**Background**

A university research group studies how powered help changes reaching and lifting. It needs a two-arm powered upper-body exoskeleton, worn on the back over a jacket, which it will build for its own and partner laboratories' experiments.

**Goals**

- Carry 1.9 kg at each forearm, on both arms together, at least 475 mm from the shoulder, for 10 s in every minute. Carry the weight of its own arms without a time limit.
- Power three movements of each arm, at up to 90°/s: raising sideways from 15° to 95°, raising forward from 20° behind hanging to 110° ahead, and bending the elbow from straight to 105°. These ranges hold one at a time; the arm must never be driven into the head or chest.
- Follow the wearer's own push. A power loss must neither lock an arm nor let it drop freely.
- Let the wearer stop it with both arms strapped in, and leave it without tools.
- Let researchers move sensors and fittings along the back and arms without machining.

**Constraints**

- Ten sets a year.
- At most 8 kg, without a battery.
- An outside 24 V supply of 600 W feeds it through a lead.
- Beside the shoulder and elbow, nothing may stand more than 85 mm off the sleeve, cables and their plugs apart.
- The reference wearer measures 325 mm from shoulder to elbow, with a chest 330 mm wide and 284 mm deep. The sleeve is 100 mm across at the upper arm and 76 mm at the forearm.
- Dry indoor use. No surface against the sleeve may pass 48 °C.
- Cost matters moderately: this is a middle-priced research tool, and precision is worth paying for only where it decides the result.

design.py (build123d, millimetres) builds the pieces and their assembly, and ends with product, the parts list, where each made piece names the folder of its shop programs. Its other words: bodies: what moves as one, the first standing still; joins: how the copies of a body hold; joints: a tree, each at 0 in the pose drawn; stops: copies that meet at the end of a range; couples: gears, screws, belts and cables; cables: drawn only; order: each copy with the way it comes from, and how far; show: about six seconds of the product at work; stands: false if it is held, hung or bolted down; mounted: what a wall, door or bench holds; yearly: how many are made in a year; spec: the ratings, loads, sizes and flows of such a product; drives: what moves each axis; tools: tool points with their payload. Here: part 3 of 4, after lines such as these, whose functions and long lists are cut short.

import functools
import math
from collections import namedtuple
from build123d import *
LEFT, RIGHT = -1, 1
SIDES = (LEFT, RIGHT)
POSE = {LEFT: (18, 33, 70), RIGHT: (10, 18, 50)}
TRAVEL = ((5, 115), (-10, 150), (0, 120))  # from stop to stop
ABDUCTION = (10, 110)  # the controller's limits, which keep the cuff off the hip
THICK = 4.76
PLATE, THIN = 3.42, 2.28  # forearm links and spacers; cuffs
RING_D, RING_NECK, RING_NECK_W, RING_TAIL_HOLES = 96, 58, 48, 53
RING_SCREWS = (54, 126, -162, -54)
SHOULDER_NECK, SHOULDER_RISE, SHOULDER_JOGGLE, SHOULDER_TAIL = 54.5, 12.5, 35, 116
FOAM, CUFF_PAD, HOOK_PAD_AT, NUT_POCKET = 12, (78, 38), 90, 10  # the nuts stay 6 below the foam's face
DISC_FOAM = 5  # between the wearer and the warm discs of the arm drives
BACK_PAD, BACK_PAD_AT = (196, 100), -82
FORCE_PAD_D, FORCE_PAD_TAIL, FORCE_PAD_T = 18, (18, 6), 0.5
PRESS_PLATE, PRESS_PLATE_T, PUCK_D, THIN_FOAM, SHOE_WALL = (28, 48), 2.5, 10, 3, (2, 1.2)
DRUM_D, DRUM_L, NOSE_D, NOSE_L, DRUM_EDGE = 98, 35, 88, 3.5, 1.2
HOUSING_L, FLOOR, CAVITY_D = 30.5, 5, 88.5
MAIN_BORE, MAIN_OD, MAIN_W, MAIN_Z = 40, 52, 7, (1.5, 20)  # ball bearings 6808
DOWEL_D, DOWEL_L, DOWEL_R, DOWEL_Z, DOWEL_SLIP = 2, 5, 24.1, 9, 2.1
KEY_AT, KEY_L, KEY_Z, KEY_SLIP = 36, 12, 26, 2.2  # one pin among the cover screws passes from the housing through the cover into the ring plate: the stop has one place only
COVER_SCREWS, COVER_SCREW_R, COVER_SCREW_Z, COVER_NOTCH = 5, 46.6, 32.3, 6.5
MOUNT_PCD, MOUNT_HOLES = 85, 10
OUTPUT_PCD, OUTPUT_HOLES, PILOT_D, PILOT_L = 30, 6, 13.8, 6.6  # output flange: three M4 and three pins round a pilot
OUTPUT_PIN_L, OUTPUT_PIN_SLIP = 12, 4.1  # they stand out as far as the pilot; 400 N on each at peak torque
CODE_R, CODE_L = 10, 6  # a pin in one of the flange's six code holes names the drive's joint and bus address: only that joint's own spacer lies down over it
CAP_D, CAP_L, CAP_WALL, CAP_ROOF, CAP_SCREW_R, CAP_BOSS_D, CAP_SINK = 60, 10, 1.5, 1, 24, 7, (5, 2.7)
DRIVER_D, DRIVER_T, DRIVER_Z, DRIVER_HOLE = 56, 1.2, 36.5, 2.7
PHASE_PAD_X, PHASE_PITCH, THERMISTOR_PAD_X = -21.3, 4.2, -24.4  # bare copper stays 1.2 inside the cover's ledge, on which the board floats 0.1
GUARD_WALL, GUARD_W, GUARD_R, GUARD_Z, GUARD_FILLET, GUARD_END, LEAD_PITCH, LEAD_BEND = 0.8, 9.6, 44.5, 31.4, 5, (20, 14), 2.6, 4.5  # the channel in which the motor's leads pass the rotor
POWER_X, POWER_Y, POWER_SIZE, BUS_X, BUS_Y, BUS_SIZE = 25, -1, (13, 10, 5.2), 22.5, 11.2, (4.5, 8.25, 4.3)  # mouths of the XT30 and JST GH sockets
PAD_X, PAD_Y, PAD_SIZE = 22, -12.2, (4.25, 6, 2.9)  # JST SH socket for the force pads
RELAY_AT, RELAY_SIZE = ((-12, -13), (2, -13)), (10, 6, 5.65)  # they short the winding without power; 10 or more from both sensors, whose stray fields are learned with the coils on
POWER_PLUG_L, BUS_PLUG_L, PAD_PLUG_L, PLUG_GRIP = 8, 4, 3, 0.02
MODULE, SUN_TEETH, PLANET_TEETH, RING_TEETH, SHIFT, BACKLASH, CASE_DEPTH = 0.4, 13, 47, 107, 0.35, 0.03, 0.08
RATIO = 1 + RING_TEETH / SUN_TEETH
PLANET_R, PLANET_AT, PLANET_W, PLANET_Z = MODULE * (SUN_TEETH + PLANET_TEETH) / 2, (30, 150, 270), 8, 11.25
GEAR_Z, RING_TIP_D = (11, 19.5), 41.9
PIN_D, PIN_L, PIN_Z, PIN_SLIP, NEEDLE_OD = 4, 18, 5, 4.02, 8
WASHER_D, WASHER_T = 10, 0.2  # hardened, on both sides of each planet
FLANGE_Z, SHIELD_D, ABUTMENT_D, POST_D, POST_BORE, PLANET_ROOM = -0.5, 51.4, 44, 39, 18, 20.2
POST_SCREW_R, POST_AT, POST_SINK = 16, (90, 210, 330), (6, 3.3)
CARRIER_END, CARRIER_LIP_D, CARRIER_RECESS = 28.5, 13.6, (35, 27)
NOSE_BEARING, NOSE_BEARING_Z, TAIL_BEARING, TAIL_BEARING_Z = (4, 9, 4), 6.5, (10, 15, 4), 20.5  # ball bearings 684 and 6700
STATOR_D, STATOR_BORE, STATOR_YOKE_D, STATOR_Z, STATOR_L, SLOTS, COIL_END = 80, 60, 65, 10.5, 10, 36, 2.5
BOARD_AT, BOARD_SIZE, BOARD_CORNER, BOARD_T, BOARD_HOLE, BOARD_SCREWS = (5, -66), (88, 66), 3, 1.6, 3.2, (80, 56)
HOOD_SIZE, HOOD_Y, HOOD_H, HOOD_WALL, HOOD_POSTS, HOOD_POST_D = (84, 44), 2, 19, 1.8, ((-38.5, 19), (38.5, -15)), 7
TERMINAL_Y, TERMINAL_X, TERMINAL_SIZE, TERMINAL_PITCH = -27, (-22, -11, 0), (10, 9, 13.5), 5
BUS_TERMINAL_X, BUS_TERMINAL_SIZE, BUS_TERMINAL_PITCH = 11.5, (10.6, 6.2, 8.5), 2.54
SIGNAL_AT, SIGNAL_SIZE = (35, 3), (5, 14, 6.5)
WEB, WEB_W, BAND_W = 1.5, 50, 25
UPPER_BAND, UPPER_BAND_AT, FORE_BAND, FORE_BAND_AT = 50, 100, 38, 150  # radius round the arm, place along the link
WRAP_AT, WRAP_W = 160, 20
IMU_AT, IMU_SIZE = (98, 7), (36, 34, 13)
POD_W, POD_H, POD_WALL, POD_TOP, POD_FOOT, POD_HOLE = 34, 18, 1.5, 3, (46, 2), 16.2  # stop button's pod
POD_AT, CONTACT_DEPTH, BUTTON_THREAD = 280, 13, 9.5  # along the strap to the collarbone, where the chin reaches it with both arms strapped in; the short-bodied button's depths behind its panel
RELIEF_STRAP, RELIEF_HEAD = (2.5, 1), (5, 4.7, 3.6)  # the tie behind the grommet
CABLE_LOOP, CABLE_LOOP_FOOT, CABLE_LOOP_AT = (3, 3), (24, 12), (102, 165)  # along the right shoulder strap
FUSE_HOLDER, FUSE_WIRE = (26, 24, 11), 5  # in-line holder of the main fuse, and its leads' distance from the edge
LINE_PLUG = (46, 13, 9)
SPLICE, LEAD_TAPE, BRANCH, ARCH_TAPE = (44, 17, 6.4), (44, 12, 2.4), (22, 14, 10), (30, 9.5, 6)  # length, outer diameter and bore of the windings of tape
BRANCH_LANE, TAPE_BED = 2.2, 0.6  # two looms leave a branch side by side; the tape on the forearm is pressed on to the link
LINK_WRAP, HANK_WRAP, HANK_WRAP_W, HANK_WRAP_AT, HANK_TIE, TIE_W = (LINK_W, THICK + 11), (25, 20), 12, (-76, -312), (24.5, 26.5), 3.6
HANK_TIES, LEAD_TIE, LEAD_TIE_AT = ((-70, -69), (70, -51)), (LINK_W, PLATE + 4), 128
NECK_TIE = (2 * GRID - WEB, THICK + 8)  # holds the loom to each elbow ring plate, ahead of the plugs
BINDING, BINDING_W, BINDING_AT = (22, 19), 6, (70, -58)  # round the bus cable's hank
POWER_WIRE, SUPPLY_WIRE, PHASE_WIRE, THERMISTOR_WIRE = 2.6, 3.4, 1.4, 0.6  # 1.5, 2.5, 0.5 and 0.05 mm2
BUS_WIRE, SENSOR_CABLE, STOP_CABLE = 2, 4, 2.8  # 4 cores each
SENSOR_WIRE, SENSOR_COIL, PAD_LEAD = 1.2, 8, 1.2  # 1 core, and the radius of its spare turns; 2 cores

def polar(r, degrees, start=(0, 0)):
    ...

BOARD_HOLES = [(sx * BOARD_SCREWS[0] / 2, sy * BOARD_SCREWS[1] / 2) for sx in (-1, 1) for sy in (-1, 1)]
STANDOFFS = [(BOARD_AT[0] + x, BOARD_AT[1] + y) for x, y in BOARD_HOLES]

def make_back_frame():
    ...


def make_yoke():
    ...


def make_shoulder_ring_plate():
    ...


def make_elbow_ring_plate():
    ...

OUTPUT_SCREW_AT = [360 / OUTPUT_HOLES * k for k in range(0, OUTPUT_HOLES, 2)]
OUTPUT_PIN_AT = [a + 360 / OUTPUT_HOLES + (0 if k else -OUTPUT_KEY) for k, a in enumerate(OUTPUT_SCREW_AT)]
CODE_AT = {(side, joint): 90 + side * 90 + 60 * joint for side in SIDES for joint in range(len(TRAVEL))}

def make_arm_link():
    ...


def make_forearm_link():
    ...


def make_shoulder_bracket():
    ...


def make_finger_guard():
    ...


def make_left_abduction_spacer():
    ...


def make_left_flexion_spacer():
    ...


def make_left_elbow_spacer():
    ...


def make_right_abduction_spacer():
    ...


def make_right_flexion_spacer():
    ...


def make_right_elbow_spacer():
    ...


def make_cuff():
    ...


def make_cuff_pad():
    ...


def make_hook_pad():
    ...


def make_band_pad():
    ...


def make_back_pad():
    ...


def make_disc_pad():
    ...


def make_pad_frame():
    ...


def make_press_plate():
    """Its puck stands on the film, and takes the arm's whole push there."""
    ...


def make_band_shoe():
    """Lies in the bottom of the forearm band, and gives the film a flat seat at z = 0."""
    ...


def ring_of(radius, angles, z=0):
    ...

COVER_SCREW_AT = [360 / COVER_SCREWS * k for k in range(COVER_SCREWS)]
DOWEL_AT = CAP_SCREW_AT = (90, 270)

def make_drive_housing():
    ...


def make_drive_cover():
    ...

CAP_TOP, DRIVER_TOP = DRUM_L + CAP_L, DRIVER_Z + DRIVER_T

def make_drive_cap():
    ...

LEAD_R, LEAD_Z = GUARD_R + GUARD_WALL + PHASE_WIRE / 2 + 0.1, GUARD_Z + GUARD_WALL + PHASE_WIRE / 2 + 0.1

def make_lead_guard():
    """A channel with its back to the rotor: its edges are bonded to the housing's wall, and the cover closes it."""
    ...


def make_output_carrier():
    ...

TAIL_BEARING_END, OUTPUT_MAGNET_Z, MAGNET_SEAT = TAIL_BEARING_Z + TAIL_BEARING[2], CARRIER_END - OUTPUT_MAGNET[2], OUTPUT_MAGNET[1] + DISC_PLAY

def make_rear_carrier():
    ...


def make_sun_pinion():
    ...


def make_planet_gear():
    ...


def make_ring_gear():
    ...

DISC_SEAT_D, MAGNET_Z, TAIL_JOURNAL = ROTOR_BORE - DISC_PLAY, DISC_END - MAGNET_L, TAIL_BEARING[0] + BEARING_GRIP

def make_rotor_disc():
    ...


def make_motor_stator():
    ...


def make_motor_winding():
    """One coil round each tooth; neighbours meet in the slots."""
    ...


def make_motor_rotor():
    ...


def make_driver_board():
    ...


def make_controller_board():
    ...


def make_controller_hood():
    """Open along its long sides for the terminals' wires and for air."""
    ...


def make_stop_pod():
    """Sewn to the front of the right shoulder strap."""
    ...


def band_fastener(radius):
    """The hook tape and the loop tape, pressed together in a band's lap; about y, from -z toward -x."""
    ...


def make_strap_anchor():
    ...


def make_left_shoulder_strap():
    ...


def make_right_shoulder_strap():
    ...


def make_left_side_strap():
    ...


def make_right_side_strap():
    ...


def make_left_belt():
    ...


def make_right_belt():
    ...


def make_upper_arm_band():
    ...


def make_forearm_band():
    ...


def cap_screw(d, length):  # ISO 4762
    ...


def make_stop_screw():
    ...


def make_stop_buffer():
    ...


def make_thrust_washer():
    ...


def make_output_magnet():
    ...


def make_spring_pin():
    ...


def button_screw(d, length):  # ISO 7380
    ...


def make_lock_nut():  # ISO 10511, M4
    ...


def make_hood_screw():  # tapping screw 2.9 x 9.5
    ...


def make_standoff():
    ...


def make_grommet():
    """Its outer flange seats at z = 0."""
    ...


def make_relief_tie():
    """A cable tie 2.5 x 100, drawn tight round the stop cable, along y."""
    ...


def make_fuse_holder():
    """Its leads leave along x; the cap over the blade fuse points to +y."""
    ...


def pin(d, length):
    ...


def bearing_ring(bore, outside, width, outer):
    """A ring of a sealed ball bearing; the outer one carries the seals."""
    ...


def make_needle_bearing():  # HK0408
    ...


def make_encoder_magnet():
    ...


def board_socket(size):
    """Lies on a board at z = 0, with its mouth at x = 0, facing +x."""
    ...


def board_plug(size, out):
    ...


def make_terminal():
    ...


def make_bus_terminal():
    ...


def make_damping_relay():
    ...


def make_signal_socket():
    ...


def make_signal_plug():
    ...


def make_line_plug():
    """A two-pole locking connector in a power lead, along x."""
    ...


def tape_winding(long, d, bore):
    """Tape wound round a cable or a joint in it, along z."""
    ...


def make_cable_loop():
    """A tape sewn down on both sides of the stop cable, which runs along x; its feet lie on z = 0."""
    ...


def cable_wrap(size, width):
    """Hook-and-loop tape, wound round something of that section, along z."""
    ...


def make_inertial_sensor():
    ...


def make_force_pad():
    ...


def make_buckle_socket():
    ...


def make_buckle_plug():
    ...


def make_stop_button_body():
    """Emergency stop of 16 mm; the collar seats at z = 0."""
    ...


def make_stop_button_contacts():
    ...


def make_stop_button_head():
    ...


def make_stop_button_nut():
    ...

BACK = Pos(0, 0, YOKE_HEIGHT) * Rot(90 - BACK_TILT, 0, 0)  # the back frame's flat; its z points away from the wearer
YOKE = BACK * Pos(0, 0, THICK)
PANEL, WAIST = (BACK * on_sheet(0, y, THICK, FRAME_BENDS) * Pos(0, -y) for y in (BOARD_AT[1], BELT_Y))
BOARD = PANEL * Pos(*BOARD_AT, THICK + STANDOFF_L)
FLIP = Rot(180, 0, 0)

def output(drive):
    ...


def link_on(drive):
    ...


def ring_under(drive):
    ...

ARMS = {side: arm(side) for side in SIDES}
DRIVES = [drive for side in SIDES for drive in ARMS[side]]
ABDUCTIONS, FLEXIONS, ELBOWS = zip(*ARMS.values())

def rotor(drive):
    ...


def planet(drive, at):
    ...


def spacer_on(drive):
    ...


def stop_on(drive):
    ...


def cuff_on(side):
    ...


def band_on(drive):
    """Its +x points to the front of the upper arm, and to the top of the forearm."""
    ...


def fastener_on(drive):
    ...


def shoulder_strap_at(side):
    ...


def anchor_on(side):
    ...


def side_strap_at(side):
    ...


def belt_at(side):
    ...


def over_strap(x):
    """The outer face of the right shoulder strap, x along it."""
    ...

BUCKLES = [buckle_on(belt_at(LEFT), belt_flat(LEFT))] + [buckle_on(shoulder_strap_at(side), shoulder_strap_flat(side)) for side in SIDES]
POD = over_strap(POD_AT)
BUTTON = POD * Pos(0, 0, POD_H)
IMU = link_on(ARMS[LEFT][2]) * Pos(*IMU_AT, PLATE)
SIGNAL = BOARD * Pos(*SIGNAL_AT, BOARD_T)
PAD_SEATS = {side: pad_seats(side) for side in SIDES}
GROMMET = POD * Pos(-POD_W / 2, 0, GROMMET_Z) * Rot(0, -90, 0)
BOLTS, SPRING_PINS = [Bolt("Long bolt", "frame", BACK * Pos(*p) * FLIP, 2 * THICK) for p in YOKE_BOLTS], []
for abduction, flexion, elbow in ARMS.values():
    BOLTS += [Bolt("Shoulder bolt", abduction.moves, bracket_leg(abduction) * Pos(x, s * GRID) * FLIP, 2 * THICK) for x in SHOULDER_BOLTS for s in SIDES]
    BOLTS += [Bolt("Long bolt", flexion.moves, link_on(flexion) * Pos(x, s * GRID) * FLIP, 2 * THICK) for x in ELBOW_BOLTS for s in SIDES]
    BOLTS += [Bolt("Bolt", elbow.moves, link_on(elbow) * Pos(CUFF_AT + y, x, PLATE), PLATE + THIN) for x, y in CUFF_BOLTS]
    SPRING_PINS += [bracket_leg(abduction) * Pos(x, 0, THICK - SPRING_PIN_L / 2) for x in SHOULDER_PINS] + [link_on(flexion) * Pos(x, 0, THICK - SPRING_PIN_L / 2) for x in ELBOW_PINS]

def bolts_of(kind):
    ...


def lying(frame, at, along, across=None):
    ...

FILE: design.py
SUPPLY_PLUG = WAIST * Pos(-72, -350, 21.5) * Rot(0, 0, -90)
MAIN_FUSE = WAIST * Pos(-66, -274, 27.5) * Rot(0, 0, -90)
RIGHT_ARM_PLUG = PANEL * Pos(-5, -160, 10.5) * Rot(0, 0, -30)
RIGHT_ELBOW_PLUG = ARMS[RIGHT][1].case * Pos(32, 0, DRUM_L + 2 * THICK + SHOULDER_RISE) * Rot(0, 0, 90)
Tape = namedtuple("Tape", "body place size")
SPLICES = [Tape("frame", lying(BACK, (-217, -108, -44), (-8, -4, -6)), SPLICE),
           Tape("left upper arm", lying(link_on(ARMS[LEFT][1]), (167, 56, 19), (-7, -8, 3)), SPLICE),
           Tape("left upper arm", lying(link_on(ARMS[LEFT][1]), (70, 4, THICK + SPLICE[1] / 2), (0, -1, 0)), SPLICE),
           Tape("left upper arm", lying(ARMS[LEFT][2].case, (-2, 36, 56), (-1, 2, 0)), SPLICE)]
LEADS_TAPE = Tape("left forearm", lying(link_on(ARMS[LEFT][2]), (174, -8, PLATE + LEAD_TAPE[1] / 2 - TAPE_BED), (5, -3, 0)), LEAD_TAPE)
# At each shoulder drive the loom branches in a soldered, sleeved and taped joint, so that one wire ends in each contact
BRANCHES = {side: [Tape("frame", lying(BACK, (side * 128, 71, 16.5), (side * 2, 0, -1), (0, 1, 0)), BRANCH),
                   Tape(ARMS[side][1].on, lying(ARMS[side][1].case, (48, -34, 48), (0, side, 0), (1, 0, 0)), BRANCH)] for side in SIDES}
ARCH_TAPES = {LEFT: Tape("left shoulder", lying(BACK, (-279, 172, 26), (-7, -4, -10)), ARCH_TAPE), RIGHT: Tape("frame", lying(BACK, (208, 151, 23), (10, 3, 1)), ARCH_TAPE)}


# ---------------------------------------------------------------- cables
def xyz(vector):
    return [round(v, 3) for v in vector]


def point(frame, x=0, y=0, z=0):
    return (frame * Pos(x, y, z)).position


def heading(frame, x=0, y=0, z=1):
    return point(frame, x, y, z) - frame.position


def via(body, frame, *points, side=1):
    return [(body, point(frame, x, side * y, z), None) for x, y, z in points]


def held(body, frame, at, along):
    """A station at which the cable's direction is fixed."""
    return [(body, point(frame, *at), heading(frame, *along).normalized())]


def backward(stations):
    return [(body, at, way and -way) for body, at, way in stations[::-1]]


def aimed(stations):
    """Each free station takes the direction of the arc through its neighbours."""
    steps = [b[1] - a[1] for a, b in zip(stations, stations[1:])]
    return [(body, at, way or sum((s / s.length**2 for s in steps[max(k - 1, 0):k + 1]), Vector()).normalized()) for k, (body, at, way) in enumerate(stations)]


def cable(d, finish, stations):
    return {"d": d, "finish": finish, "through": [[body, xyz(at), xyz(way)] for body, at, way in aimed(stations)]}


def loom(shared, *wires):
    """Wires (d, finish, start, end) that are twisted together along the shared stations."""
    middle = aimed(wires[0][2] + shared + wires[0][3])[len(wires[0][2]):][:len(shared)]
    strands, across, lay = [[] for _ in wires], Vector(0.3, 1, 0.2), 0
    for k, (body, at, way) in enumerate(middle):
        across = (across - way * across.dot(way)).normalized()
        lay += min((at - middle[max(k - 1, 0)][1]).length * 2, 80)
        for j, strand in enumerate(strands):
            u, v = polar(POWER_WIRE * 0.58, lay + 360 / len(wires) * j)
            strand.append((body, at + across * u + way.cross(across) * v, way))
    return [cable(d, finish, start + strand + end) for (d, finish, start, end), strand in zip(wires, strands)]


def hank(frame, tie, loops, z, rise):
    """Spare cable, in loops (x, y, radius) that lie in turn above and below its tie."""
    stations = []
    for k, (x, y, r) in enumerate(loops):
        up = 1 if y > tie[1] else -1
        stations += held("frame", frame, (tie[0] - up * (9 - 3 * (k % 3)), tie[1], z + rise * k), (0, up, 0))
        for a in (190, 90, -10):
            u, v = polar(r, a)
            stations += held("frame", frame, (x + up * u, y + up * v, z + rise * (k + 0.5)), (up * v, -up * u, 0))
    return stations + held("frame", frame, (tie[0] + up * 9, tie[1], z + rise * len(loops)), (0, -up, 0))


def from_terminal(k, pole):
    return held("frame", BOARD, (TERMINAL_X[k] + pole * TERMINAL_PITCH / 2, TERMINAL_Y - 1, BOARD_T + 3.5), (0, -1, 0)) + held("frame", BOARD, (TERMINAL_X[k] + pole * TERMINAL_PITCH / 2, TERMINAL_Y - 7, BOARD_T + 3.5), (0, -1, 0))


def from_bus_terminal():
    return [s for out in (0, 5) for s in held("frame", BOARD, (BUS_TERMINAL_X, TERMINAL_Y - BUS_TERMINAL_SIZE[1] / 2 - out, BOARD_T + 2), (0, -1, 0))]


def from_signal_plug(y):
    return held("frame", SIGNAL, (0, y, SIGNAL_SIZE[2] + 2), (0, 0, 1))


PLUS, BUS, MINUS = -1, 0, 1
WIRES = {PLUS: (POWER_WIRE, "red plastic"), MINUS: (POWER_WIRE, "black plastic"), BUS: (BUS_WIRE, "white plastic")}


def from_plugs(drive, pole):
    mouth = (BUS_X + BUS_PLUG_L, BUS_Y, DRIVER_TOP + BUS_SIZE[2] / 2) if pole == BUS else (POWER_X + POWER_PLUG_L, POWER_Y - pole * 2.5, DRIVER_TOP + POWER_SIZE[2] / 2)
    return held(drive.on, drive.case, mouth, (1, 0, 0))


def from_line_plug(body, plug, end, pole):
    return [s for out in (-4, 1) for s in held(body, plug, (end * (LINE_PLUG[0] / 2 + out), pole * 3, LINE_PLUG[2] / 2), (end, 0, 0))]


def from_branch(tape, end, lane, pole):
    """From the soldered joint in the tape's middle, out at one end."""
    u, v = polar(POWER_WIRE * 0.58, 120 * pole)
    return held(tape.body, tape.place, (u, v, 0), (0, 0, end)) + held(tape.body, tape.place, (u + lane * BRANCH_LANE, v, end * tape.size[0] / 2), (0, 0, end))


def through(tape):
    return [s for end in SIDES for s in held(tape.body, tape.place, (0, 0, end * tape.size[0] / 2), (0, 0, 1))]


def wires(start, end, poles=(PLUS, MINUS)):
    """Each end is a function of the pole, and what else it takes."""
    (first, *here), (last, *there) = start, end
    return [(*WIRES[pole], first(*here, pole), backward(last(*there, pole))) for pole in poles]


def motor_lead(drive, d, finish, y, pad, r):
    """From the winding under the rotor, up behind the guard and under the cover to its pad on the driver."""
    low = FLOOR + PHASE_WIRE / 2 + 0.1
    run = [((-34, STATOR_Z - COIL_END), (-1, -1)), ((LEAD_BEND - LEAD_R, low), (-1, 0)), ((-LEAD_R, low + LEAD_BEND), (0, 1)), ((-LEAD_R, LEAD_Z - LEAD_BEND), (0, 1)),
           ((LEAD_BEND - LEAD_R, LEAD_Z), (1, 0)), ((pad[0] - r - 3, LEAD_Z), (1, 0))]
    spread = [((pad[0] - r, (y + pad[1]) / 2, LEAD_Z), (r, pad[1] - y, 0)), ((*pad, LEAD_Z + r), (0, 0, 1))] + [((*pad, DRIVER_TOP), (0, 0, 1))] * (LEAD_Z + r < DRIVER_Z)
    return cable(d, finish, [s for at, way in [((x, y, z), (dx, 0, dz)) for (x, z), (dx, dz) in run] + spread for s in held(drive.on, drive.case, at, way)])


def motor_leads(drive):
    return [*[motor_lead(drive, PHASE_WIRE, "yellow plastic", k * LEAD_PITCH, (PHASE_PAD_X, k * PHASE_PITCH), LEAD_BEND) for k in (-1, 0, 1)],
            *[motor_lead(drive, THERMISTOR_WIRE, "white plastic", s * LEAD_PITCH / 2, (THERMISTOR_PAD_X, s * PHASE_PITCH / 2), LEAD_BEND / 2) for s in SIDES]]


def supply_leads():
    shared = via("frame", PANEL, (-24, -124, 23.5), (-46, -136, 24.5), (-68, -112, 24.5))
    shared += hank(PANEL, HANK_TIES[0], [(-93, 22, 18), (-86, -100, 15), (-62, 12, 19), (-72, -126, 15), (-74, -10, 14)], 24.5, -2.8)
    shared += via("frame", PANEL, (-70, -120, 10.5), (-75, -160, 10)) + via("frame", WAIST, (-70, -235, 18.5), (-68, -280, 11.5))
    shared += hank(WAIST, HANK_WRAP_AT, [(-88, -354, 14), (-72, -258, 18), (-78, -358, 13), (-80, -270, 14)], 11.5, 3.2)[:-1] + held("frame", WAIST, (-72, HANK_WRAP_AT[1] + 8, 23.5), (0, -1, 0))
    under = [(body, at + heading(PANEL, 1.5, 0, -3.1), way) for body, at, way in shared]
    (_, red), (_, black) = WIRES[PLUS], WIRES[MINUS]
    fuse_in, fuse_out = ([s for out in (-4, 1) for s in held("frame", MAIN_FUSE, (end * (FUSE_HOLDER[0] / 2 + out), 0, 0), (end, 0, 0))] for end in SIDES)
    return [cable(SUPPLY_WIRE, red, from_terminal(0, PLUS) + shared[:-3] + via("frame", WAIST, (-80, -246, 24.5)) + backward(fuse_in)),
            cable(SUPPLY_WIRE, red, fuse_out + held("frame", WAIST, (-73, HANK_WRAP_AT[1], 24), (-0.2, -1, 0)) + backward(from_line_plug("frame", SUPPLY_PLUG, -1, PLUS))),
            cable(SUPPLY_WIRE, black, from_terminal(0, MINUS) + under + backward(from_line_plug("frame", SUPPLY_PLUG, -1, MINUS)))]


def back_looms():
    left, right = (BRANCHES[side][0] for side in SIDES)
    up_left = via("frame", PANEL, (-12, -126, 13.5), (-45, -141, 9.5), (-92, -128, 9.5), (-104, -70, 10.5)) + via("frame", BACK, (-104, -14, 15.5), (-100, 26, 17.5), (-101, 58, 25.5))
    to_plug = via("frame", PANEL, (0, -118, 26.5), (-24, -126, 32.5), (-50, -118, 35.5), (-62, -130, 23.5), (-50, -139, 16.5))
    up_right = via("frame", PANEL, (45, -172, 12), (96, -124, 16), (134, -76, 22)) + via("frame", BACK, (130, -4, 21), (108, 32, 23), (102, 58, 26))
    blue = via("frame", PANEL, (22, -116, 16.5), (48, -114, 11.5))
    blue += hank(PANEL, HANK_TIES[1], [(67, -10, 8), (66, -104, 9), (73, -14, 7), (73, -100, 8), (64, -20, 7), (69, -94, 7), (70, -6, 9), (70, -106, 10)], 7.5, 2)
    blue += via("frame", BACK, (90, 8, 17), (98, 40, 25), (103, 63, 27))
    across = via("frame", PANEL, (32, -58, 44.5), (0, -26, 30.5)) + via("frame", BACK, (-45, 17, 12), (-86, 28, 13), (-100, 60, 23))
    return [*loom(up_left, *wires((from_terminal, 1), (from_branch, left, -1, 0))),
            *loom(to_plug, *wires((from_terminal, 2), (from_line_plug, "frame", RIGHT_ARM_PLUG, -1))),
            *loom(up_right, *wires((from_line_plug, "frame", RIGHT_ARM_PLUG, 1), (from_branch, right, -1, 0))),
            cable(BUS_WIRE, "light blue plastic", from_bus_terminal() + blue + backward(from_branch(right, -1, 0, BUS))),
            cable(*WIRES[BUS], from_signal_plug(4) + across + backward(from_branch(left, -1, 0, BUS)))]


ARCHES = {LEFT: ([(-200, 96, 4), (-228, 140, 40)], [(-256, 176, 46)], [(-286, 146, -2)]), RIGHT: ([(162, 96, 12), (176, 130, 18)], [], [(250, 157, 16), (276, 142, -6)])}  # rising, up to its tape, falling


def arm_looms(side):
    (abduction, flexion, elbow), (first, second), (rising, before, falling) = ARMS[side], BRANCHES[side], ARCHES[side]
    upper, shoulder = link_on(flexion), abduction.moves
    arch = via("frame", BACK, (side * 152, 75, 5), *rising) + via(shoulder, BACK, *before) + through(ARCH_TAPES[side]) + via(shoulder, BACK, *falling)
    arch += via(shoulder, flexion.case, (56, 44, 46), (53, 16, 46), (51, -8, 47)) if side == LEFT else via(shoulder, flexion.case, (53, -66, 47))
    drops = [*loom(via("frame", abduction.case, (53, 42, 44), (50, 24, 43.5), side=side), *wires((from_branch, first, 1, -1), (from_plugs, abduction), WIRES)),
             *loom(via(shoulder, flexion.case, (45, -11, 44)), *wires((from_branch, second, side, -1), (from_plugs, flexion), WIRES))]
    hanging = via(shoulder, flexion.case, (42, 60, 60), (26, 82, 60), side=side)
    along = via(flexion.moves, upper, (135, 0, 10.5), (160, 0, 12.5), (185, 0, 13), (208, 0, 13), (224, 0, 18), (234, 0, 30.5), (247, 0, 46), (272, 0, 52.5))
    if side == LEFT:
        hanging += via(flexion.moves, upper, (52, 62, 15)) + through(SPLICES[2]) + via(flexion.moves, upper, (84, -31, 13), (108, -12, 11))
        return [*drops, *loom(arch, *wires((from_branch, first, 1, 1), (from_branch, second, -1, 1), WIRES)), *loom(hanging + along, *wires((from_branch, second, 1, 0), (from_plugs, elbow), WIRES))]
    over = via(shoulder, flexion.case, (41, -56, 53), (33, -49, 60))
    down = via(shoulder, flexion.case, (24, 70, 78), (4, 104, 66)) + via(flexion.moves, upper, (92, -22, 29), (112, -4, 13))
    bus = from_branch(second, 1, 1, BUS) + via(shoulder, flexion.case, (51, 0, 47), (49, 24, 47)) + hanging + via(flexion.moves, upper, (70, -62, 17), (104, -20, 11))
    return [*drops, *loom(arch, *wires((from_branch, first, 1, 1), (from_branch, second, -1, 1), WIRES)),
            *loom(over, *wires((from_branch, second, -1, -1), (from_line_plug, shoulder, RIGHT_ELBOW_PLUG, -1))),
            *loom(down + along, *wires((from_line_plug, shoulder, RIGHT_ELBOW_PLUG, 1), (from_plugs, elbow))),
            cable(*WIRES[BUS], bus + [(b, at + heading(upper, 0, -4, 0), way) for b, at, way in along] + backward(from_plugs(elbow, BUS)))]


def sensor_cables():
    """The grey cable ends in the splice over the elbow; the sensor's own four wires go on from there, with their spare length in a coil."""
    (_, flexion, elbow), last = ARMS[LEFT], SPLICES[3]
    stations = from_signal_plug(0) + via("frame", PANEL, (28, -56, 46.5), (-8, -22, 30.5)) + via("frame", BACK, (-44, 0, 13.5), (-70, 0, 12), (-100, 0, 13.5), (-146, -28, 21), (-178, -72, -1)) + through(SPLICES[0])
    stations += via("frame", BACK, (-262, -130, -82)) + through(SPLICES[1])
    stations += via(flexion.moves, link_on(flexion), (144, 18, 16), (151, 11, 12.5), (160, 8, 12), (175, 8, 14.5), (194, 3, 19), (218, 0, 22), (246, -3, 51), (272, -6, 54))
    cables = [cable(SENSOR_CABLE, "grey plastic", stations + through(last)[:1] + held(last.body, last.place, (0, 0, 0), (0, 0, 1)))]
    for k, colour in enumerate(("yellow", "red", "black", "yellow")):
        lane, r, turns = polar(SENSOR_WIRE, 90 * k), SENSOR_COIL + SENSOR_WIRE * (k - 1.5), range(0, -631, -90)
        stations = [s for z in (0, SPLICE[0] / 2) for s in held(last.body, last.place, (*lane, z), (0, 0, 1))] + via(elbow.moves, link_on(elbow) * Pos(*lane), (70, 20, 54), (74, 18, 34))
        stations += [s for a in turns for s in held(elbow.moves, IMU, (*polar(r, a, (-31, -SENSOR_COIL)), IMU_SIZE[2] / 2 + (a - turns[-1]) / 90), (*polar(1, a - 90), 0))]
        cables.append(cable(SENSOR_WIRE, f"{colour} plastic", stations + held(elbow.moves, IMU, (3 - IMU_SIZE[0] / 2, r - SENSOR_COIL, IMU_SIZE[2] / 2), (1, 0, 0))))
    return cables

def pad_leads(side):
    """From the elbow's pad plug along the forearm, to the film in the hook and to the one in the band."""
    elbow, fore = ARMS[side][2], link_on(ARMS[side][2])
    shared = via(elbow.on, elbow.case, (32, -13, 42), (31, -13, 49), (18, -9, 50), (0, -6, 49))
    shared += via(elbow.moves, fore, (44, -8, 53), (56, 4, 31), (62, 13, 13), (80, 15, 7), (104, 15, 6), (128, 10, 6), side=side)
    to_hook = via(elbow.moves, fore, (143, 4, 8)) + through(LEADS_TAPE) + via(elbow.moves, fore, (198, -32, 8), (186, -44, 5), (177, -48, -7)) if side == LEFT else via(elbow.moves, fore, (150, 12, 8), (172, 16, 7), (177, 40, -4))
    ways = (to_hook + via(elbow.moves, fore, (175, 57, -30), side=side), via(elbow.moves, fore, (134, -2, 6), (133, -16, 5.5), (126, -34, -8), (121, -44, -32), side=side))
    return [cable(PAD_LEAD, "black plastic", held(elbow.on, elbow.case, (PAD_X + PAD_PLUG_L, PAD_Y + s * PAD_LEAD, DRIVER_TOP + PAD_SIZE[2] / 2), (1, 0, 0)) + shared + way
                  + backward(held(elbow.moves, seat, (FORCE_PAD_TAIL[0], 0, FORCE_PAD_T + 0.3), (1, 0, 0)))) for s, way, seat in zip(SIDES, ways, PAD_SEATS[side])]


def stop_cable():
    stations = from_signal_plug(-4) + via("frame", PANEL, (50, -70, 40.5), (84, -44, 28.5)) + via("frame", BACK, (104, 6, 13.5), (116, 40, 9.5))
    stations += [s for x in range(CABLE_LOOP_AT[0], POD_AT - POD_FOOT[0], 21) for s in held("frame", over_strap(x), (0, 0, CABLE_LOOP[1] / 2), (1, 0, 0))]
    return cable(STOP_CABLE, "black plastic", stations + [s for z in (3, -8.3) for s in held("frame", GROMMET, (0, 0, z), (0, 0, -1))])


if __name__ == "__main__":
    bracket, link, forearm, shoulder_ring, elbow_ring, cuff = make_shoulder_bracket(), make_arm_link(), make_forearm_link(), make_shoulder_ring_plate(), make_elbow_ring_plate(), make_cuff()
    cuff_pad, hook_pad, band_pad, disc_pad, pad_frame, press_plate, shoe = make_cuff_pad(), make_hook_pad(), make_band_pad(), make_disc_pad(), make_pad_frame(), make_press_plate(), make_band_shoe()
    upper_band, fore_band, upper_fastener, fore_fastener, anchor = make_upper_arm_band(), make_forearm_band(), band_fastener(UPPER_BAND), band_fastener(FORE_BAND), make_strap_anchor()
    housing, cover, cap, driver, guard = make_drive_housing(), make_drive_cover(), make_drive_cap(), make_driver_board(), make_lead_guard()
    carrier, rear_carrier, sun, planet_gear, ring_gear = make_output_carrier(), make_rear_carrier(), make_sun_pinion(), make_planet_gear(), make_ring_gear()
    stator, winding, magnet_ring, disc, magnet, output_magnet = make_motor_stator(), make_motor_winding(), make_motor_rotor(), make_rotor_disc(), make_encoder_magnet(), make_output_magnet()
    main_inner, main_outer, nose_inner, nose_outer, tail_inner, tail_outer = [bearing_ring(*size, outer) for size in ((MAIN_BORE, MAIN_OD, MAIN_W), NOSE_BEARING, TAIL_BEARING) for outer in (False, True)]
    needles, washer, planet_pin, dowel, output_pin, spring_pin = make_needle_bearing(), make_thrust_washer(), pin(PIN_D, PIN_L), pin(DOWEL_D, DOWEL_L), pin(PIN_D, OUTPUT_PIN_L), make_spring_pin()
    power_socket, bus_socket, pad_socket, relay = board_socket(POWER_SIZE), board_socket(BUS_SIZE), board_socket(PAD_SIZE), make_damping_relay()
    power_plug, bus_plug, pad_plug = board_plug(POWER_SIZE, POWER_PLUG_L), board_plug(BUS_SIZE, BUS_PLUG_L), board_plug(PAD_SIZE, PAD_PLUG_L)
    carrier_screw, cover_screw, long_cap_screw, stop_screw, buffer = cap_screw(3, 12), cap_screw(2.5, 8), cap_screw(2.5, 10), make_stop_screw(), make_stop_buffer()
    bolt, link_screw, long_bolt = (button_screw(4, length) for length in (12, 14, 16))
    ring_screw, key_pin, code_pin, finger_guard = cap_screw(4, 10), pin(DOWEL_D, KEY_L), pin(DOWEL_D, CODE_L), make_finger_guard()
    board_screw, panel_screw, hood_screw, nut, standoff = button_screw(3, 6), button_screw(3, 10), make_hood_screw(), make_lock_nut(), make_standoff()
    terminal, line_plug, force_pad, buckle_socket, buckle_plug, loop = make_terminal(), make_line_plug(), make_force_pad(), make_buckle_socket(), make_buckle_plug(), make_cable_loop()
    splice, branch, arch_tape = tape_winding(*SPLICE), tape_winding(*BRANCH), tape_winding(*ARCH_TAPE)
    tie, link_wrap, lead_tie, neck_tie = cable_wrap(HANK_TIE, TIE_W), cable_wrap(LINK_WRAP, WRAP_W), cable_wrap(LEAD_TIE, TIE_W), cable_wrap(NECK_TIE, TIE_W)
    assembly = Compound(children=[
        BACK * make_back_frame(),  # Back frame-1
        YOKE * make_yoke(),  # Yoke-1
        *[link_on(d) * bracket for d in ABDUCTIONS],  # Shoulder bracket
        *[ring_under(d) * shoulder_ring for d in FLEXIONS],  # Shoulder ring plate
        *[link_on(d) * link for d in FLEXIONS],  # Arm link
        *[ring_under(d) * elbow_ring for d in ELBOWS],  # Elbow ring plate
        *[link_on(d) * forearm for d in ELBOWS],  # Forearm link
        *[cuff_on(s) * cuff for s in SIDES],  # Cuff
        *[b.seat * bolt for b in bolts_of("Bolt")],  # Bolt
        *[b.seat * long_bolt for b in bolts_of("Long bolt")],  # Long bolt
        *[b.seat * long_bolt for b in bolts_of("Shoulder bolt")],  # Shoulder bolt
        *[b.seat * Pos(0, 0, -b.grip) * FLIP * nut for b in BOLTS],  # Lock nut
        *[p * spring_pin for p in SPRING_PINS],  # Spring pin
        *[d.case * housing for d in DRIVES],  # Drive housing
        *[d.case * cover for d in DRIVES],  # Drive cover
        *[d.case * cap for d in DRIVES],  # Drive cap
        *[d.case * guard for d in DRIVES],  # Lead guard
        *[d.case * ring_gear for d in DRIVES],  # Ring gear
        *[d.case * p * dowel for d in DRIVES for p in ring_of(DOWEL_R, DOWEL_AT, DOWEL_Z)],  # Dowel
        *[d.case * Pos(*polar(COVER_SCREW_R, KEY_AT), KEY_Z) * key_pin for d in DRIVES],  # Key pin
        *[d.case * Pos(0, 0, z) * main_outer for d in DRIVES for z in MAIN_Z],  # Output bearing outer ring
        *[output(d) * Pos(0, 0, z) * main_inner for d in DRIVES for z in MAIN_Z],  # Output bearing inner ring
        *[output(d) * carrier for d in DRIVES],  # Output carrier
        *[output(d) * rear_carrier for d in DRIVES],  # Rear carrier
        *[output(d) * p * carrier_screw for d in DRIVES for p in ring_of(POST_SCREW_R, POST_AT, CARRIER_END - POST_SINK[1])],  # Carrier screw
        *[output(d) * Pos(0, 0, OUTPUT_MAGNET_Z) * output_magnet for d in DRIVES],  # Output magnet
        *[output(d) * p * planet_pin for d in DRIVES for p in ring_of(PLANET_R, PLANET_AT, PIN_Z)],  # Planet pin
        *[output(d) * p * washer for d in DRIVES for z in (GEAR_Z[0], GEAR_Z[1] - WASHER_T) for p in ring_of(PLANET_R, PLANET_AT, z)],  # Thrust washer
        *[planet(d, a) * planet_gear for d in DRIVES for a in PLANET_AT],  # Planet gear
        *[planet(d, a) * needles for d in DRIVES for a in PLANET_AT],  # Needle bearing
        *[rotor(d) * sun for d in DRIVES],  # Sun pinion
        *[output(d) * Pos(0, 0, NOSE_BEARING_Z) * nose_outer for d in DRIVES],  # Nose bearing outer ring
        *[rotor(d) * Pos(0, 0, NOSE_BEARING_Z) * nose_inner for d in DRIVES],  # Nose bearing inner ring
        *[output(d) * Pos(0, 0, TAIL_BEARING_Z) * tail_outer for d in DRIVES],  # Tail bearing outer ring
        *[rotor(d) * Pos(0, 0, TAIL_BEARING_Z) * tail_inner for d in DRIVES],  # Tail bearing inner ring
        *[d.case * stator for d in DRIVES],  # Motor stator
        *[d.case * winding for d in DRIVES],  # Motor winding
        *[rotor(d) * magnet_ring for d in DRIVES],  # Motor rotor
        *[rotor(d) * disc for d in DRIVES],  # Rotor disc
        *[rotor(d) * Pos(0, 0, MAGNET_Z) * magnet for d in DRIVES],  # Encoder magnet
        *[d.case * Pos(0, 0, DRIVER_Z) * driver for d in DRIVES],  # Driver board
        *[d.case * Pos(POWER_X, POWER_Y, DRIVER_TOP) * power_socket for d in DRIVES],  # Power socket
        *[d.case * Pos(POWER_X, POWER_Y, DRIVER_TOP) * power_plug for d in DRIVES],  # Power plug
        *[d.case * Pos(BUS_X, BUS_Y, DRIVER_TOP) * bus_socket for d in DRIVES],  # Bus socket
        *[d.case * Pos(BUS_X, BUS_Y, DRIVER_TOP) * bus_plug for d in DRIVES],  # Bus plug
        *[d.case * Pos(PAD_X, PAD_Y, DRIVER_TOP) * pad_socket for d in DRIVES],  # Pad socket
        *[d.case * Pos(*p, DRIVER_TOP) * relay for d in DRIVES for p in RELAY_AT],  # Damping relay
        *[d.case * Pos(PAD_X, PAD_Y, DRIVER_TOP) * pad_plug for d in ELBOWS],  # Pad plug
        *[d.case * p * cover_screw for d in DRIVES for p in ring_of(COVER_SCREW_R, COVER_SCREW_AT, COVER_SCREW_Z)],  # Cover screw
        *[d.case * p * long_cap_screw for d in DRIVES for p in ring_of(CAP_SCREW_R, CAP_SCREW_AT, CAP_TOP - CAP_SINK[1])],  # Cap screw
        *[stop_on(d) * stop_screw for d in DRIVES],  # Stop screw
        *[stop_on(d) * buffer for d in DRIVES],  # Stop buffer
        *[d.case * p * ring_screw for d in DRIVES for p in ring_of(MOUNT_PCD / 2, RING_SCREWS, DRUM_L + THICK)],  # Ring screw
        *[output(d) * p * output_pin for d in DRIVES for p in ring_of(OUTPUT_PCD / 2, OUTPUT_PIN_AT, FLANGE_Z - PILOT_L)],  # Output pin
        *[output(d) * Pos(*polar(CODE_R, CODE_AT[d.side, d.joint]), FLANGE_Z - CODE_L / 2) * code_pin for d in DRIVES],  # Code pin
        spacer_on(ABDUCTIONS[0]) * make_left_abduction_spacer(),  # Left abduction spacer-1
        spacer_on(FLEXIONS[0]) * make_left_flexion_spacer(),  # Left flexion spacer-1
        spacer_on(ELBOWS[0]) * make_left_elbow_spacer(),  # Left elbow spacer-1
        spacer_on(ABDUCTIONS[1]) * make_right_abduction_spacer(),  # Right abduction spacer-1
        spacer_on(FLEXIONS[1]) * make_right_flexion_spacer(),  # Right flexion spacer-1
        spacer_on(ELBOWS[1]) * make_right_elbow_spacer(),  # Right elbow spacer-1
        *[link_on(d) * Pos(0, 0, THICK) * finger_guard for d in ABDUCTIONS],  # Finger guard
        *[link_on(d) * p * FLIP * long_bolt for d in ABDUCTIONS for p in ring_of(OUTPUT_PCD / 2, OUTPUT_SCREW_AT)],  # Bracket screw
        *[link_on(d) * p * FLIP * link_screw for d in FLEXIONS for p in ring_of(OUTPUT_PCD / 2, OUTPUT_SCREW_AT)],  # Link screw
        *[link_on(d) * p * FLIP * link_screw for d in ELBOWS for p in ring_of(OUTPUT_PCD / 2, OUTPUT_SCREW_AT)],  # Forearm screw
        BOARD * make_controller_board(),  # Controller board-1
        BOARD * Pos(0, HOOD_Y, BOARD_T) * make_controller_hood(),  # Controller hood-1
        *[BOARD * Pos(x, y + HOOD_Y) * FLIP * hood_screw for x, y in HOOD_POSTS],  # Hood screw
        *[PANEL * Pos(*p, THICK) * standoff for p in STANDOFFS],  # Standoff
        *[PANEL * Pos(*p) * FLIP * panel_screw for p in STANDOFFS],  # Panel screw
        *[BOARD * Pos(*p, BOARD_T) * board_screw for p in BOARD_HOLES],  # Board screw
        *[BOARD * Pos(x, TERMINAL_Y, BOARD_T) * terminal for x in TERMINAL_X],  # Terminal
        BOARD * Pos(BUS_TERMINAL_X, TERMINAL_Y, BOARD_T) * make_bus_terminal(),  # Bus terminal-1
        SIGNAL * make_signal_socket(),  # Signal socket-1
        SIGNAL * Pos(0, 0, 2) * make_signal_plug(),  # Signal plug-1
        IMU * make_inertial_sensor(),  # Inertial sensor-1
        POD * make_stop_pod(),  # Stop pod-1
        BUTTON * make_stop_button_body(),  # Stop button body-1
        BUTTON * make_stop_button_head(),  # Stop button head-1
        BUTTON * make_stop_button_contacts(),  # Stop button contacts-1
        BUTTON * make_stop_button_nut(),  # Stop button nut-1
        GROMMET * make_grommet(),  # Grommet-1
        GROMMET * Pos(0, 0, -2 * POD_WALL - RELIEF_HEAD[1] / 2) * Rot(90, 0, 0) * make_relief_tie(),  # Relief tie-1
        *[over_strap(x) * loop for x in CABLE_LOOP_AT],  # Cable loop
        MAIN_FUSE * make_fuse_holder(),  # Fuse holder-1
        *[p * line_plug for p in (SUPPLY_PLUG, RIGHT_ARM_PLUG, RIGHT_ELBOW_PLUG)],  # Line plug
        *[tape.place * splice for tape in SPLICES],  # Splice tape
        *[tape.place * branch for s in SIDES for tape in BRANCHES[s]],  # Branch tape
        *[ARCH_TAPES[s].place * arch_tape for s in SIDES],  # Arch tape
        LEADS_TAPE.place * tape_winding(*LEAD_TAPE),  # Lead tape-1
        *[PANEL * Pos(*p, HANK_TIE[1] / 2) * Rot(90, 0, 0) * tie for p in HANK_TIES],  # Hank tie
        PANEL * Pos(*BINDING_AT, THICK + WEB + BINDING[1] / 2) * Rot(90, 0, 0) * cable_wrap(BINDING, BINDING_W),  # Hank binding-1
        WAIST * Pos(*HANK_WRAP_AT, THICK + WEB + HANK_WRAP[1] / 2) * Rot(90, 0, 0) * cable_wrap(HANK_WRAP, HANK_WRAP_W),  # Hank wrap-1
        *[link_on(d) * Pos(WRAP_AT, 0, LINK_WRAP[1] / 2) * Rot(90, 90, 0) * link_wrap for d in FLEXIONS],  # Link wrap
        *[link_on(d) * Pos(LEAD_TIE_AT, 0, LEAD_TIE[1] / 2) * Rot(90, 90, 0) * lead_tie for d in ELBOWS],  # Lead tie
        *[d.case * Pos(RING_TAIL_HOLES, 0, DRUM_L + NECK_TIE[1] / 2) * Rot(90, 90, 0) * neck_tie for d in ELBOWS],  # Neck tie
        PANEL * Pos(0, BACK_PAD_AT, -FOAM) * make_back_pad(),  # Back pad-1
        *[link_on(d) * Pos(0, 0, -DISC_FOAM) * disc_pad for d in FLEXIONS + ELBOWS],  # Disc pad
        *[cuff_on(s) * Pos(0, 0, THIN) * cuff_pad for s in SIDES],  # Cuff pad
        *[PAD_SEATS[s][1] * shoe for s in SIDES],  # Band shoe
        *[seat * force_pad for s in SIDES for seat in PAD_SEATS[s]],  # Force pad
        *[seat * pad_frame for s in SIDES for seat in PAD_SEATS[s]],  # Pad frame
        *[seat * press_plate for s in SIDES for seat in PAD_SEATS[s]],  # Press plate
        *[PAD_SEATS[s][0] * Pos(0, 0, THIN_FOAM + PRESS_PLATE_T) * hook_pad for s in SIDES],  # Hook pad
        *[PAD_SEATS[s][1] * Pos(0, 0, THIN_FOAM + PRESS_PLATE_T) * band_pad for s in SIDES],  # Band pad
        shoulder_strap_at(LEFT) * make_left_shoulder_strap(),  # Left shoulder strap-1
        shoulder_strap_at(RIGHT) * make_right_shoulder_strap(),  # Right shoulder strap-1
        *[anchor_on(s) * anchor for s in SIDES],  # Strap anchor
        side_strap_at(LEFT) * make_left_side_strap(),  # Left side strap-1
        side_strap_at(RIGHT) * make_right_side_strap(),  # Right side strap-1
        belt_at(LEFT) * make_left_belt(),  # Left belt-1
        belt_at(RIGHT) * make_right_belt(),  # Right belt-1
        *[p * Rot(0, 0, 180) * buckle_socket for p in BUCKLES],  # Buckle socket
        *[p * buckle_plug for p in BUCKLES],  # Buckle plug
        *[band_on(d) * upper_band for d in FLEXIONS],  # Upper arm band
        *[band_on(d) * fore_band for d in ELBOWS],  # Forearm band
        *[fastener_on(d) * upper_fastener for d in FLEXIONS],  # Upper arm fastener
        *[fastener_on(d) * fore_fastener for d in ELBOWS],  # Forearm fastener
    ])


# ---------------------------------------------------------------- the product
SOFT_SHEET, BAR, STRONG_ALLOY, GEAR_STEEL, RING_STEEL = "aluminium 5052-H32", "aluminium 6061-T6", "aluminium 7075-T6", "case-hardening steel 16MnCr5", "alloy steel 42CrMo4"
MOTOR = "frameless outer-rotor brushless motor 87.5 x 10, 36 slots, 42 poles, 24 V, 1.6 N m at 5 A, 3.2 N m peak, with a 10k NTC in the winding"
MAIN_BEARING, ROTOR_BEARING = "sealed ball bearing 6808-2RS, 40 x 52 x 7", "sealed ball bearing 6700-2RS, 10 x 15 x 4"
STOP_BUTTON, BUCKLE = "latching mushroom stop switch, short body, M16 x 1, 2 NC, 5 A", "side-release buckle with a ladder lock, for 50 mm webbing"
CASE_PARTS = {"Drive housing": 1, "Drive cover": 1, "Drive cap": 1, "Lead guard": 1, "Ring gear": 1, "Dowel": 2, "Output bearing outer ring": 2, "Motor stator": 1, "Motor winding": 1,
              "Driver board": 1, "Power socket": 1, "Power plug": 1, "Bus socket": 1, "Bus plug": 1, "Pad socket": 1, "Damping relay": len(RELAY_AT), "Cover screw": COVER_SCREWS, "Cap screw": 2, "Stop screw": 1,
              "Stop buffer": 1, "Key pin": 1, "Ring screw": len(RING_SCREWS)}
OUTPUT_PARTS = {"Output carrier": 1, "Rear carrier": 1, "Output bearing inner ring": 2, "Planet pin": 3, "Thrust washer": 6, "Carrier screw": 3, "Nose bearing outer ring": 1,
                "Tail bearing outer ring": 1, "Output magnet": 1, "Output pin": 3, "Code pin": 1}
ROTOR_PARTS = dict.fromkeys(("Sun pinion", "Rotor disc", "Motor rotor", "Encoder magnet", "Nose bearing inner ring", "Tail bearing inner ring"), 1)
DRIVE_PARTS = CASE_PARTS | OUTPUT_PARTS | ROTOR_PARTS | {"Planet gear": 3, "Needle bearing": 3}
SPACERS = [f"{drive.name.capitalize()} spacer" for drive in DRIVES]
bodies, joins, joints, couples, stops, order = {"frame": ["Back frame-1"]}, [], [], [], [], []


def made(material, finish, *names, **words):
    return {name: {"folder": name.lower().replace(" ", "_"), "material": material, "finish": finish, **words} for name in names}


def bought(name, material, finish, grams, **words):
    return {"bought": name, "material": material, "finish": finish, "grams": grams, **words}


def thread(male, d, pitch, start, end):
    return {"male": male, "d": d, "pitch": pitch, "from": [0, 0, start], "to": [0, 0, end]}


def copies(name, k, count=1):
    return [f"{name}-{k * count + j + 1}" for j in range(count)]


def of_drive(k):
    return {name: copies(name, k, count) for name, count in DRIVE_PARTS.items()}


def put(names, frame=None, way=1, travel=60):
    """A step along the frame's z."""
    return {"put": names, "from": xyz(heading(frame, z=way)), "travel": travel} if frame else {"put": names}


def group(name, *steps):
    return {"group": name, "steps": list(steps)}


def hinge(name, on, moves, frame, sense=1, **words):
    return {"name": name, "type": "hinge", "on": on, "moves": moves, "at": xyz(frame.position), "axis": xyz(heading(frame, z=sense)), **words}


def join(kind, firsts, seconds):
    joins.extend([a, b, kind] for a, b in (zip(firsts, seconds) if len(firsts) == len(seconds) else ((a, seconds[0]) for a in firsts)))


def add_drive(k, drive):
    """One servo drive: its bodies, joints and joins, and the steps that build it on the bench."""
    part, case, name, pose = of_drive(k), drive.case, drive.name, POSE[drive.side][drive.joint]
    for body, kinds in ((drive.on, CASE_PARTS), (drive.moves, OUTPUT_PARTS), (f"{name} rotor", ROTOR_PARTS)):
        bodies.setdefault(body, []).extend(copy for kind in kinds for copy in part[kind])
    limits = TRAVEL[drive.joint] if drive.joint else ABDUCTION
    joints.append(hinge(name, drive.on, drive.moves, case, drive.sense, range=[end - pose for end in limits]))
    joints.append(hinge(f"{name} rotor", drive.on, f"{name} rotor", case, drive.sense))
    couples.append({"follows": f"{name} rotor", "drive": name, "ratio": RATIO, "between": part["Sun pinion"] + part["Planet gear"][:1]})
    stops.extend({"joint": name, "at": end - pose, "between": [f"{SPACERS[k]}-1", *part["Stop buffer"]]} for end in TRAVEL[drive.joint] if end in limits)
    planets = [f"{name} planet {j + 1}" for j in range(len(PLANET_AT))]
    for body, at, gear, needle in zip(planets, PLANET_AT, part["Planet gear"], part["Needle bearing"]):
        bodies[body] = [gear, needle]
        joints.append(hinge(body, drive.moves, body, planet(drive, at), drive.sense))
        couples.append({"follows": body, "drive": name, "ratio": -RING_TEETH / PLANET_TEETH, "between": [gear, *part["Ring gear"]]})
        order.append(group(body, put([gear]), put([needle], case)))
    # Every press is made on the bench, on the ring that it seats; what then goes home in the housing slides on retaining compound. The plugs hold by their own contacts and latch
    for kind, inner, outer in (("press", "Dowel", "Ring gear"), ("press", "Planet pin", "Output carrier"), ("press", "Output pin", "Output carrier"), ("press", "Nose bearing outer ring", "Output carrier"),
                               ("press", "Key pin", "Drive housing"), ("press", "Code pin", "Output carrier"),
                               ("press", "Needle bearing", "Planet gear"), ("press", "Tail bearing inner ring", "Rotor disc"), ("press", "Rotor disc", "Sun pinion"), ("press", "Stop buffer", "Stop screw"),
                               ("glue", "Ring gear", "Drive housing"), ("glue", "Output bearing outer ring", "Drive housing"), ("glue", "Tail bearing outer ring", "Rear carrier"),
                               ("glue", "Nose bearing inner ring", "Sun pinion"), ("glue", "Motor stator", "Drive housing"), ("glue", "Lead guard", "Drive housing"), ("glue", "Motor rotor", "Rotor disc"),
                               ("glue", "Encoder magnet", "Rotor disc"), ("glue", "Output magnet", "Rear carrier"), ("solder", "Power socket", "Driver board"), ("solder", "Bus socket", "Driver board"),
                               ("solder", "Pad socket", "Driver board"), ("solder", "Damping relay", "Driver board"), ("press", "Power plug", "Power socket"), ("press", "Bus plug", "Bus socket")):
        join(kind, part[inner], part[outer])
    join("press", part["Output bearing inner ring"], part["Output carrier"] + part["Rear carrier"])
    front, rear = (list(rings) for rings in zip(part["Output bearing outer ring"], part["Output bearing inner ring"]))
    order.extend([
        group(f"{name} ring gear", put(part["Ring gear"]), put(part["Dowel"], case, -1)),
        group(f"{name} carrier", put(part["Output carrier"]), put(front, case), put(part["Nose bearing outer ring"] + part["Nose bearing inner ring"], case), put(part["Planet pin"], case),
              put(part["Thrust washer"][:3], case), put(part["Output pin"] + part["Code pin"], case, -1)),
        group(f"{name} rear carrier", put(part["Rear carrier"]), put(rear, case, -1), put(part["Output magnet"], case)),
        group(f"{name} rotor", put(part["Rotor disc"]), put(part["Tail bearing outer ring"] + part["Tail bearing inner ring"], case, -1), put(part["Sun pinion"], case, -1),
              put(part["Motor rotor"], case, -1), put(part["Encoder magnet"], case)),
        group(f"{name} driver", put(part["Driver board"]), put(part["Power socket"] + part["Bus socket"] + part["Pad socket"] + part["Damping relay"], case)),
        group(f"{name} drive", put(part["Drive housing"]), put(part["Key pin"], case), put([f"@{name} ring gear"], case), put(part["Motor stator"] + part["Motor winding"], case),
              put([f"@{name} carrier"], case, -1), *[put([f"@{body}"], case) for body in planets], put(part["Thrust washer"][3:], case), put([f"@{name} rear carrier"], case), put(part["Carrier screw"], case),
              put([f"@{name} rotor"], case), put(part["Lead guard"], case), put(part["Drive cover"], case), put(part["Cover screw"], case), put([f"@{name} driver"], case),
              put(part["Drive cap"], case), put(part["Cap screw"], case), put(part["Stop screw"], case, -1), put(part["Stop buffer"], case, -1))])


def bolt_on(k):
    """The k-th set of four bolts and nuts."""
    first = BOLTS[4 * k]
    bolts = copies(first.kind, sum(b.kind == first.kind for b in BOLTS[:4 * k]) // 4, 4)
    bodies[first.body].extend(bolts + copies("Lock nut", k, 4))
    order.extend([put(bolts, first.seat, 1, 20), put(copies("Lock nut", k, 4), first.seat, -1, 15)])


def add_arm(n, side):
    """From the yoke outward: each drive on its ring, then the link on the drive's output."""
    rings = ("Yoke-1", *copies("Shoulder ring plate", n), *copies("Elbow ring plate", n))
    links = (*copies("Shoulder bracket", n), *copies("Arm link", n), *copies("Forearm link", n))
    for j, (drive, ring, link, screw) in enumerate(zip(ARMS[side], rings, links, ("Bracket screw", "Link screw", "Forearm screw"))):
        part, case, spacer, screws = of_drive(3 * n + j), drive.case, f"{SPACERS[3 * n + j]}-1", copies(screw, n, 3)
        bodies[drive.moves].extend([spacer, link, *screws])
        mounting = [put([f"@{drive.name} drive"], case, -1), put(part["Ring screw"], case, 1, 14)]
        if j:
            pins = copies("Spring pin", 2 * n + j - 1, 2)
            bodies[drive.on].extend([ring, *pins])
            order.extend([group(f"{drive.name} joint", put([ring]), *mounting), {"put": [f"@{drive.name} joint"], "from": xyz(heading(case, -1, 0, 0)), "travel": 170}])
            order.append(put(pins, BOLTS[4 * (3 * n + j)].seat, -1, 15))
            bolt_on(3 * n + j)
            for plate in (ring, links[j - 1]):
                join("press", pins, [plate])
        else:
            guard = copies("Finger guard", n)
            bodies[drive.moves].extend(guard)
            order.extend([*mounting, group(f"{drive.name} bracket", put([link]), put(guard, case, 1, 20))])
            join("glue", guard, [link])
        order.extend([put([spacer], case, -1, 20), put([link], case, -1, 20) if j else put([f"@{drive.name} bracket"], case, -1, 160), put(screws, case, -1, 20)])
        order.extend({"put": part[plug], "path": [xyz(heading(case, *move)) for move in ((8, 0, 0), (0, 0, 6.5), (0, way * 60, 0))]} for plug, way in (("Bus plug", 1), ("Power plug", -1)))
    order.append({"put": copies("Pad plug", n), "path": [xyz(heading(case, *move)) for move in ((4, 0, 0), (0, 0, 30))]})
    bodies[drive.on].extend(copies("Pad plug", n))
    join("press", copies("Pad plug", n), part["Pad socket"])
    order.append(put(copies("Cuff", n), cuff_on(side), 1, 20))
    bolt_on(3 * n + 3)


def dress_arm(n, side):
    """What lies on the wearer's arm: bands, pads and the two force pads."""
    links, shields = copies("Arm link", n) + copies("Forearm link", n), (f"Disc pad-{n + 1}", f"Disc pad-{n + 3}")
    bands, fasteners, ties = ([f"{name}-{n + 1}" for name in names] for names in (("Upper arm band", "Forearm band"), ("Upper arm fastener", "Forearm fastener"), ("Link wrap", "Lead tie")))
    for drive, *own in zip(ARMS[side][1:], shields, bands, fasteners, ties):
        bodies[drive.moves].extend(own)
        order.append(put(own[:1], link_on(drive), -1, 12))
    order.extend([put(copies("Cuff pad", n), cuff_on(side), 1, 12), {"put": bands, "in_place": "threaded"}, {"put": fasteners, "in_place": "wound"}, put(copies("Band shoe", n), PAD_SEATS[side][1], 1, 12)])
    bodies[drive.moves].extend(copies("Cuff", n) + copies("Cuff pad", n) + copies("Band shoe", n))
    for k, (seat, base, cushion) in enumerate(zip(PAD_SEATS[side], copies("Cuff", n) + copies("Band shoe", n), copies("Hook pad", n) + copies("Band pad", n))):
        film, frame, plate = layers = [f"{name}-{2 * n + k + 1}" for name in ("Force pad", "Pad frame", "Press plate")]
        bodies[drive.moves].extend([*layers, cushion])
        order.extend(put([copy], seat, 1, 12) for copy in (*layers, cushion))
        join("glue", [film, frame, plate, cushion], [base, base, frame, plate])
    join("glue", [*shields, *copies("Cuff pad", n), *copies("Band shoe", n)], [*links, *copies("Cuff", n), bands[1]])
    join("sew", fasteners, bands)
    join("tie", bands, links)  # threaded through the link's two slots
    join("tie", ties + copies("Neck tie", n), links + copies("Elbow ring plate", n))
    bodies[drive.on].extend(copies("Neck tie", n))


TAPES = {**dict(zip(copies("Splice tape", 0, len(SPLICES)), SPLICES)), **dict(zip(copies("Branch tape", 0, 4), BRANCHES[LEFT] + BRANCHES[RIGHT])),
         **dict(zip(copies("Arch tape", 0, 2), ARCH_TAPES.values())), "Lead tape-1": LEADS_TAPE}
LOOPS, ANCHORS, SOCKETS, PLUGS = copies("Cable loop", 0, len(CABLE_LOOP_AT)), copies("Strap anchor", 0, 2), copies("Buckle socket", 0, 3), copies("Buckle plug", 0, 3)
TIES = [*copies("Hank tie", 0, 2), "Hank binding-1", "Hank wrap-1", *copies("Link wrap", 0, 2), *copies("Lead tie", 0, 2), *copies("Neck tie", 0, 2), "Relief tie-1"]
SHOULDER_STRAPS, SIDE_STRAPS, BELTS = ([f"{hand} {name}-1" for hand in ("Left", "Right")] for name in ("shoulder strap", "side strap", "belt"))
for k, drive in enumerate(DRIVES):
    add_drive(k, drive)
order += [put(["Back frame-1"]), put(["Yoke-1"], BACK)]
bolt_on(0)
for n, side in enumerate(SIDES):
    add_arm(n, side)
    dress_arm(n, side)

SOLDERED = [*copies("Terminal", 0, len(TERMINAL_X)), "Bus terminal-1", "Signal socket-1"]

order += [put(copies("Standoff", 0, 4), PANEL), put(copies("Panel screw", 0, 4), PANEL, -1, 20),
          group("controller", put(["Controller board-1"]), put(SOLDERED, BOARD), put(["Controller hood-1"], BOARD), put(copies("Hood screw", 0, 2), BOARD, -1)),
          put(["@controller"], BOARD), put(copies("Board screw", 0, 4), BOARD), put(["Signal plug-1"], BOARD), put(["Inertial sensor-1"], IMU, 1, 20),
          *[put([socket, plug], place) for socket, plug, place in zip(SOCKETS, PLUGS, BUCKLES)],
          *[{"put": [strap], "in_place": "threaded"} for strap in SHOULDER_STRAPS + ANCHORS + SIDE_STRAPS + BELTS],
          group("stop button", put(["Stop pod-1"]), put(["Grommet-1"], GROMMET), put(["Stop button body-1", "Stop button head-1"], POD), put(["Stop button nut-1"], POD, -1), put(["Stop button contacts-1"], POD, -1)),
          put(["@stop button"], POD, 1, 20), *[put([loop], over_strap(x), 1, 10) for loop, x in zip(LOOPS, CABLE_LOOP_AT)],
          *[{"put": [copy], "in_place": "wound"} for copy in copies("Line plug", 0, 3)],  # crimped to their leads, and laid in with them
          put(["Fuse holder-1"], WAIST, 1, 20),
          *[{"put": [copy], "in_place": "wound"} for copy in [*TAPES, *TIES]],
          put(["Back pad-1"], PANEL, -1, 20)]
for copy, tape in TAPES.items():
    bodies[tape.body].append(copy)
bodies["left forearm"].append("Inertial sensor-1")
bodies["right shoulder"].append("Line plug-3")
bodies["stop button"] = ["Stop button head-1"]
joints.append({"name": "stop button", "type": "slide", "on": "frame", "moves": "stop button", "at": xyz(BUTTON.position), "axis": xyz(heading(BUTTON, z=-1)), "range": [0, 4]})
join("solder", SOLDERED, ["Controller board-1"])
join("tie", copies("Hank tie", 0, 2), ["Back frame-1"])
join("tie", SHOULDER_STRAPS + SIDE_STRAPS, ["Back frame-1"])  # each strap ends in a sewn eye round a bar of the frame
join("sew", [*LOOPS, "Stop pod-1"], SHOULDER_STRAPS[1:])
join("sew", ANCHORS, SHOULDER_STRAPS)
join("sew", BELTS[:1] + SHOULDER_STRAPS, SOCKETS)
joins += [["Signal plug-1", "Signal socket-1", "press"],  # plugged in
          ["Inertial sensor-1", "Forearm link-1", "glue"], ["Lead tape-1", "Forearm link-1", "glue"],  # by adhesive tape
          [*BELTS, "sew"], ["Back pad-1", "Back frame-1", "glue"], ["Grommet-1", "Stop pod-1", "snap"]]


def interpolated(corners, x):
    """The y at x of the straight lines through these corners (x, y)."""
    (x0, y0), (x1, y1) = next(pair for pair in zip(corners, corners[1:]) if x <= pair[1][0])
    return y0 + (y1 - y0) * (x - x0) / (x1 - x0)
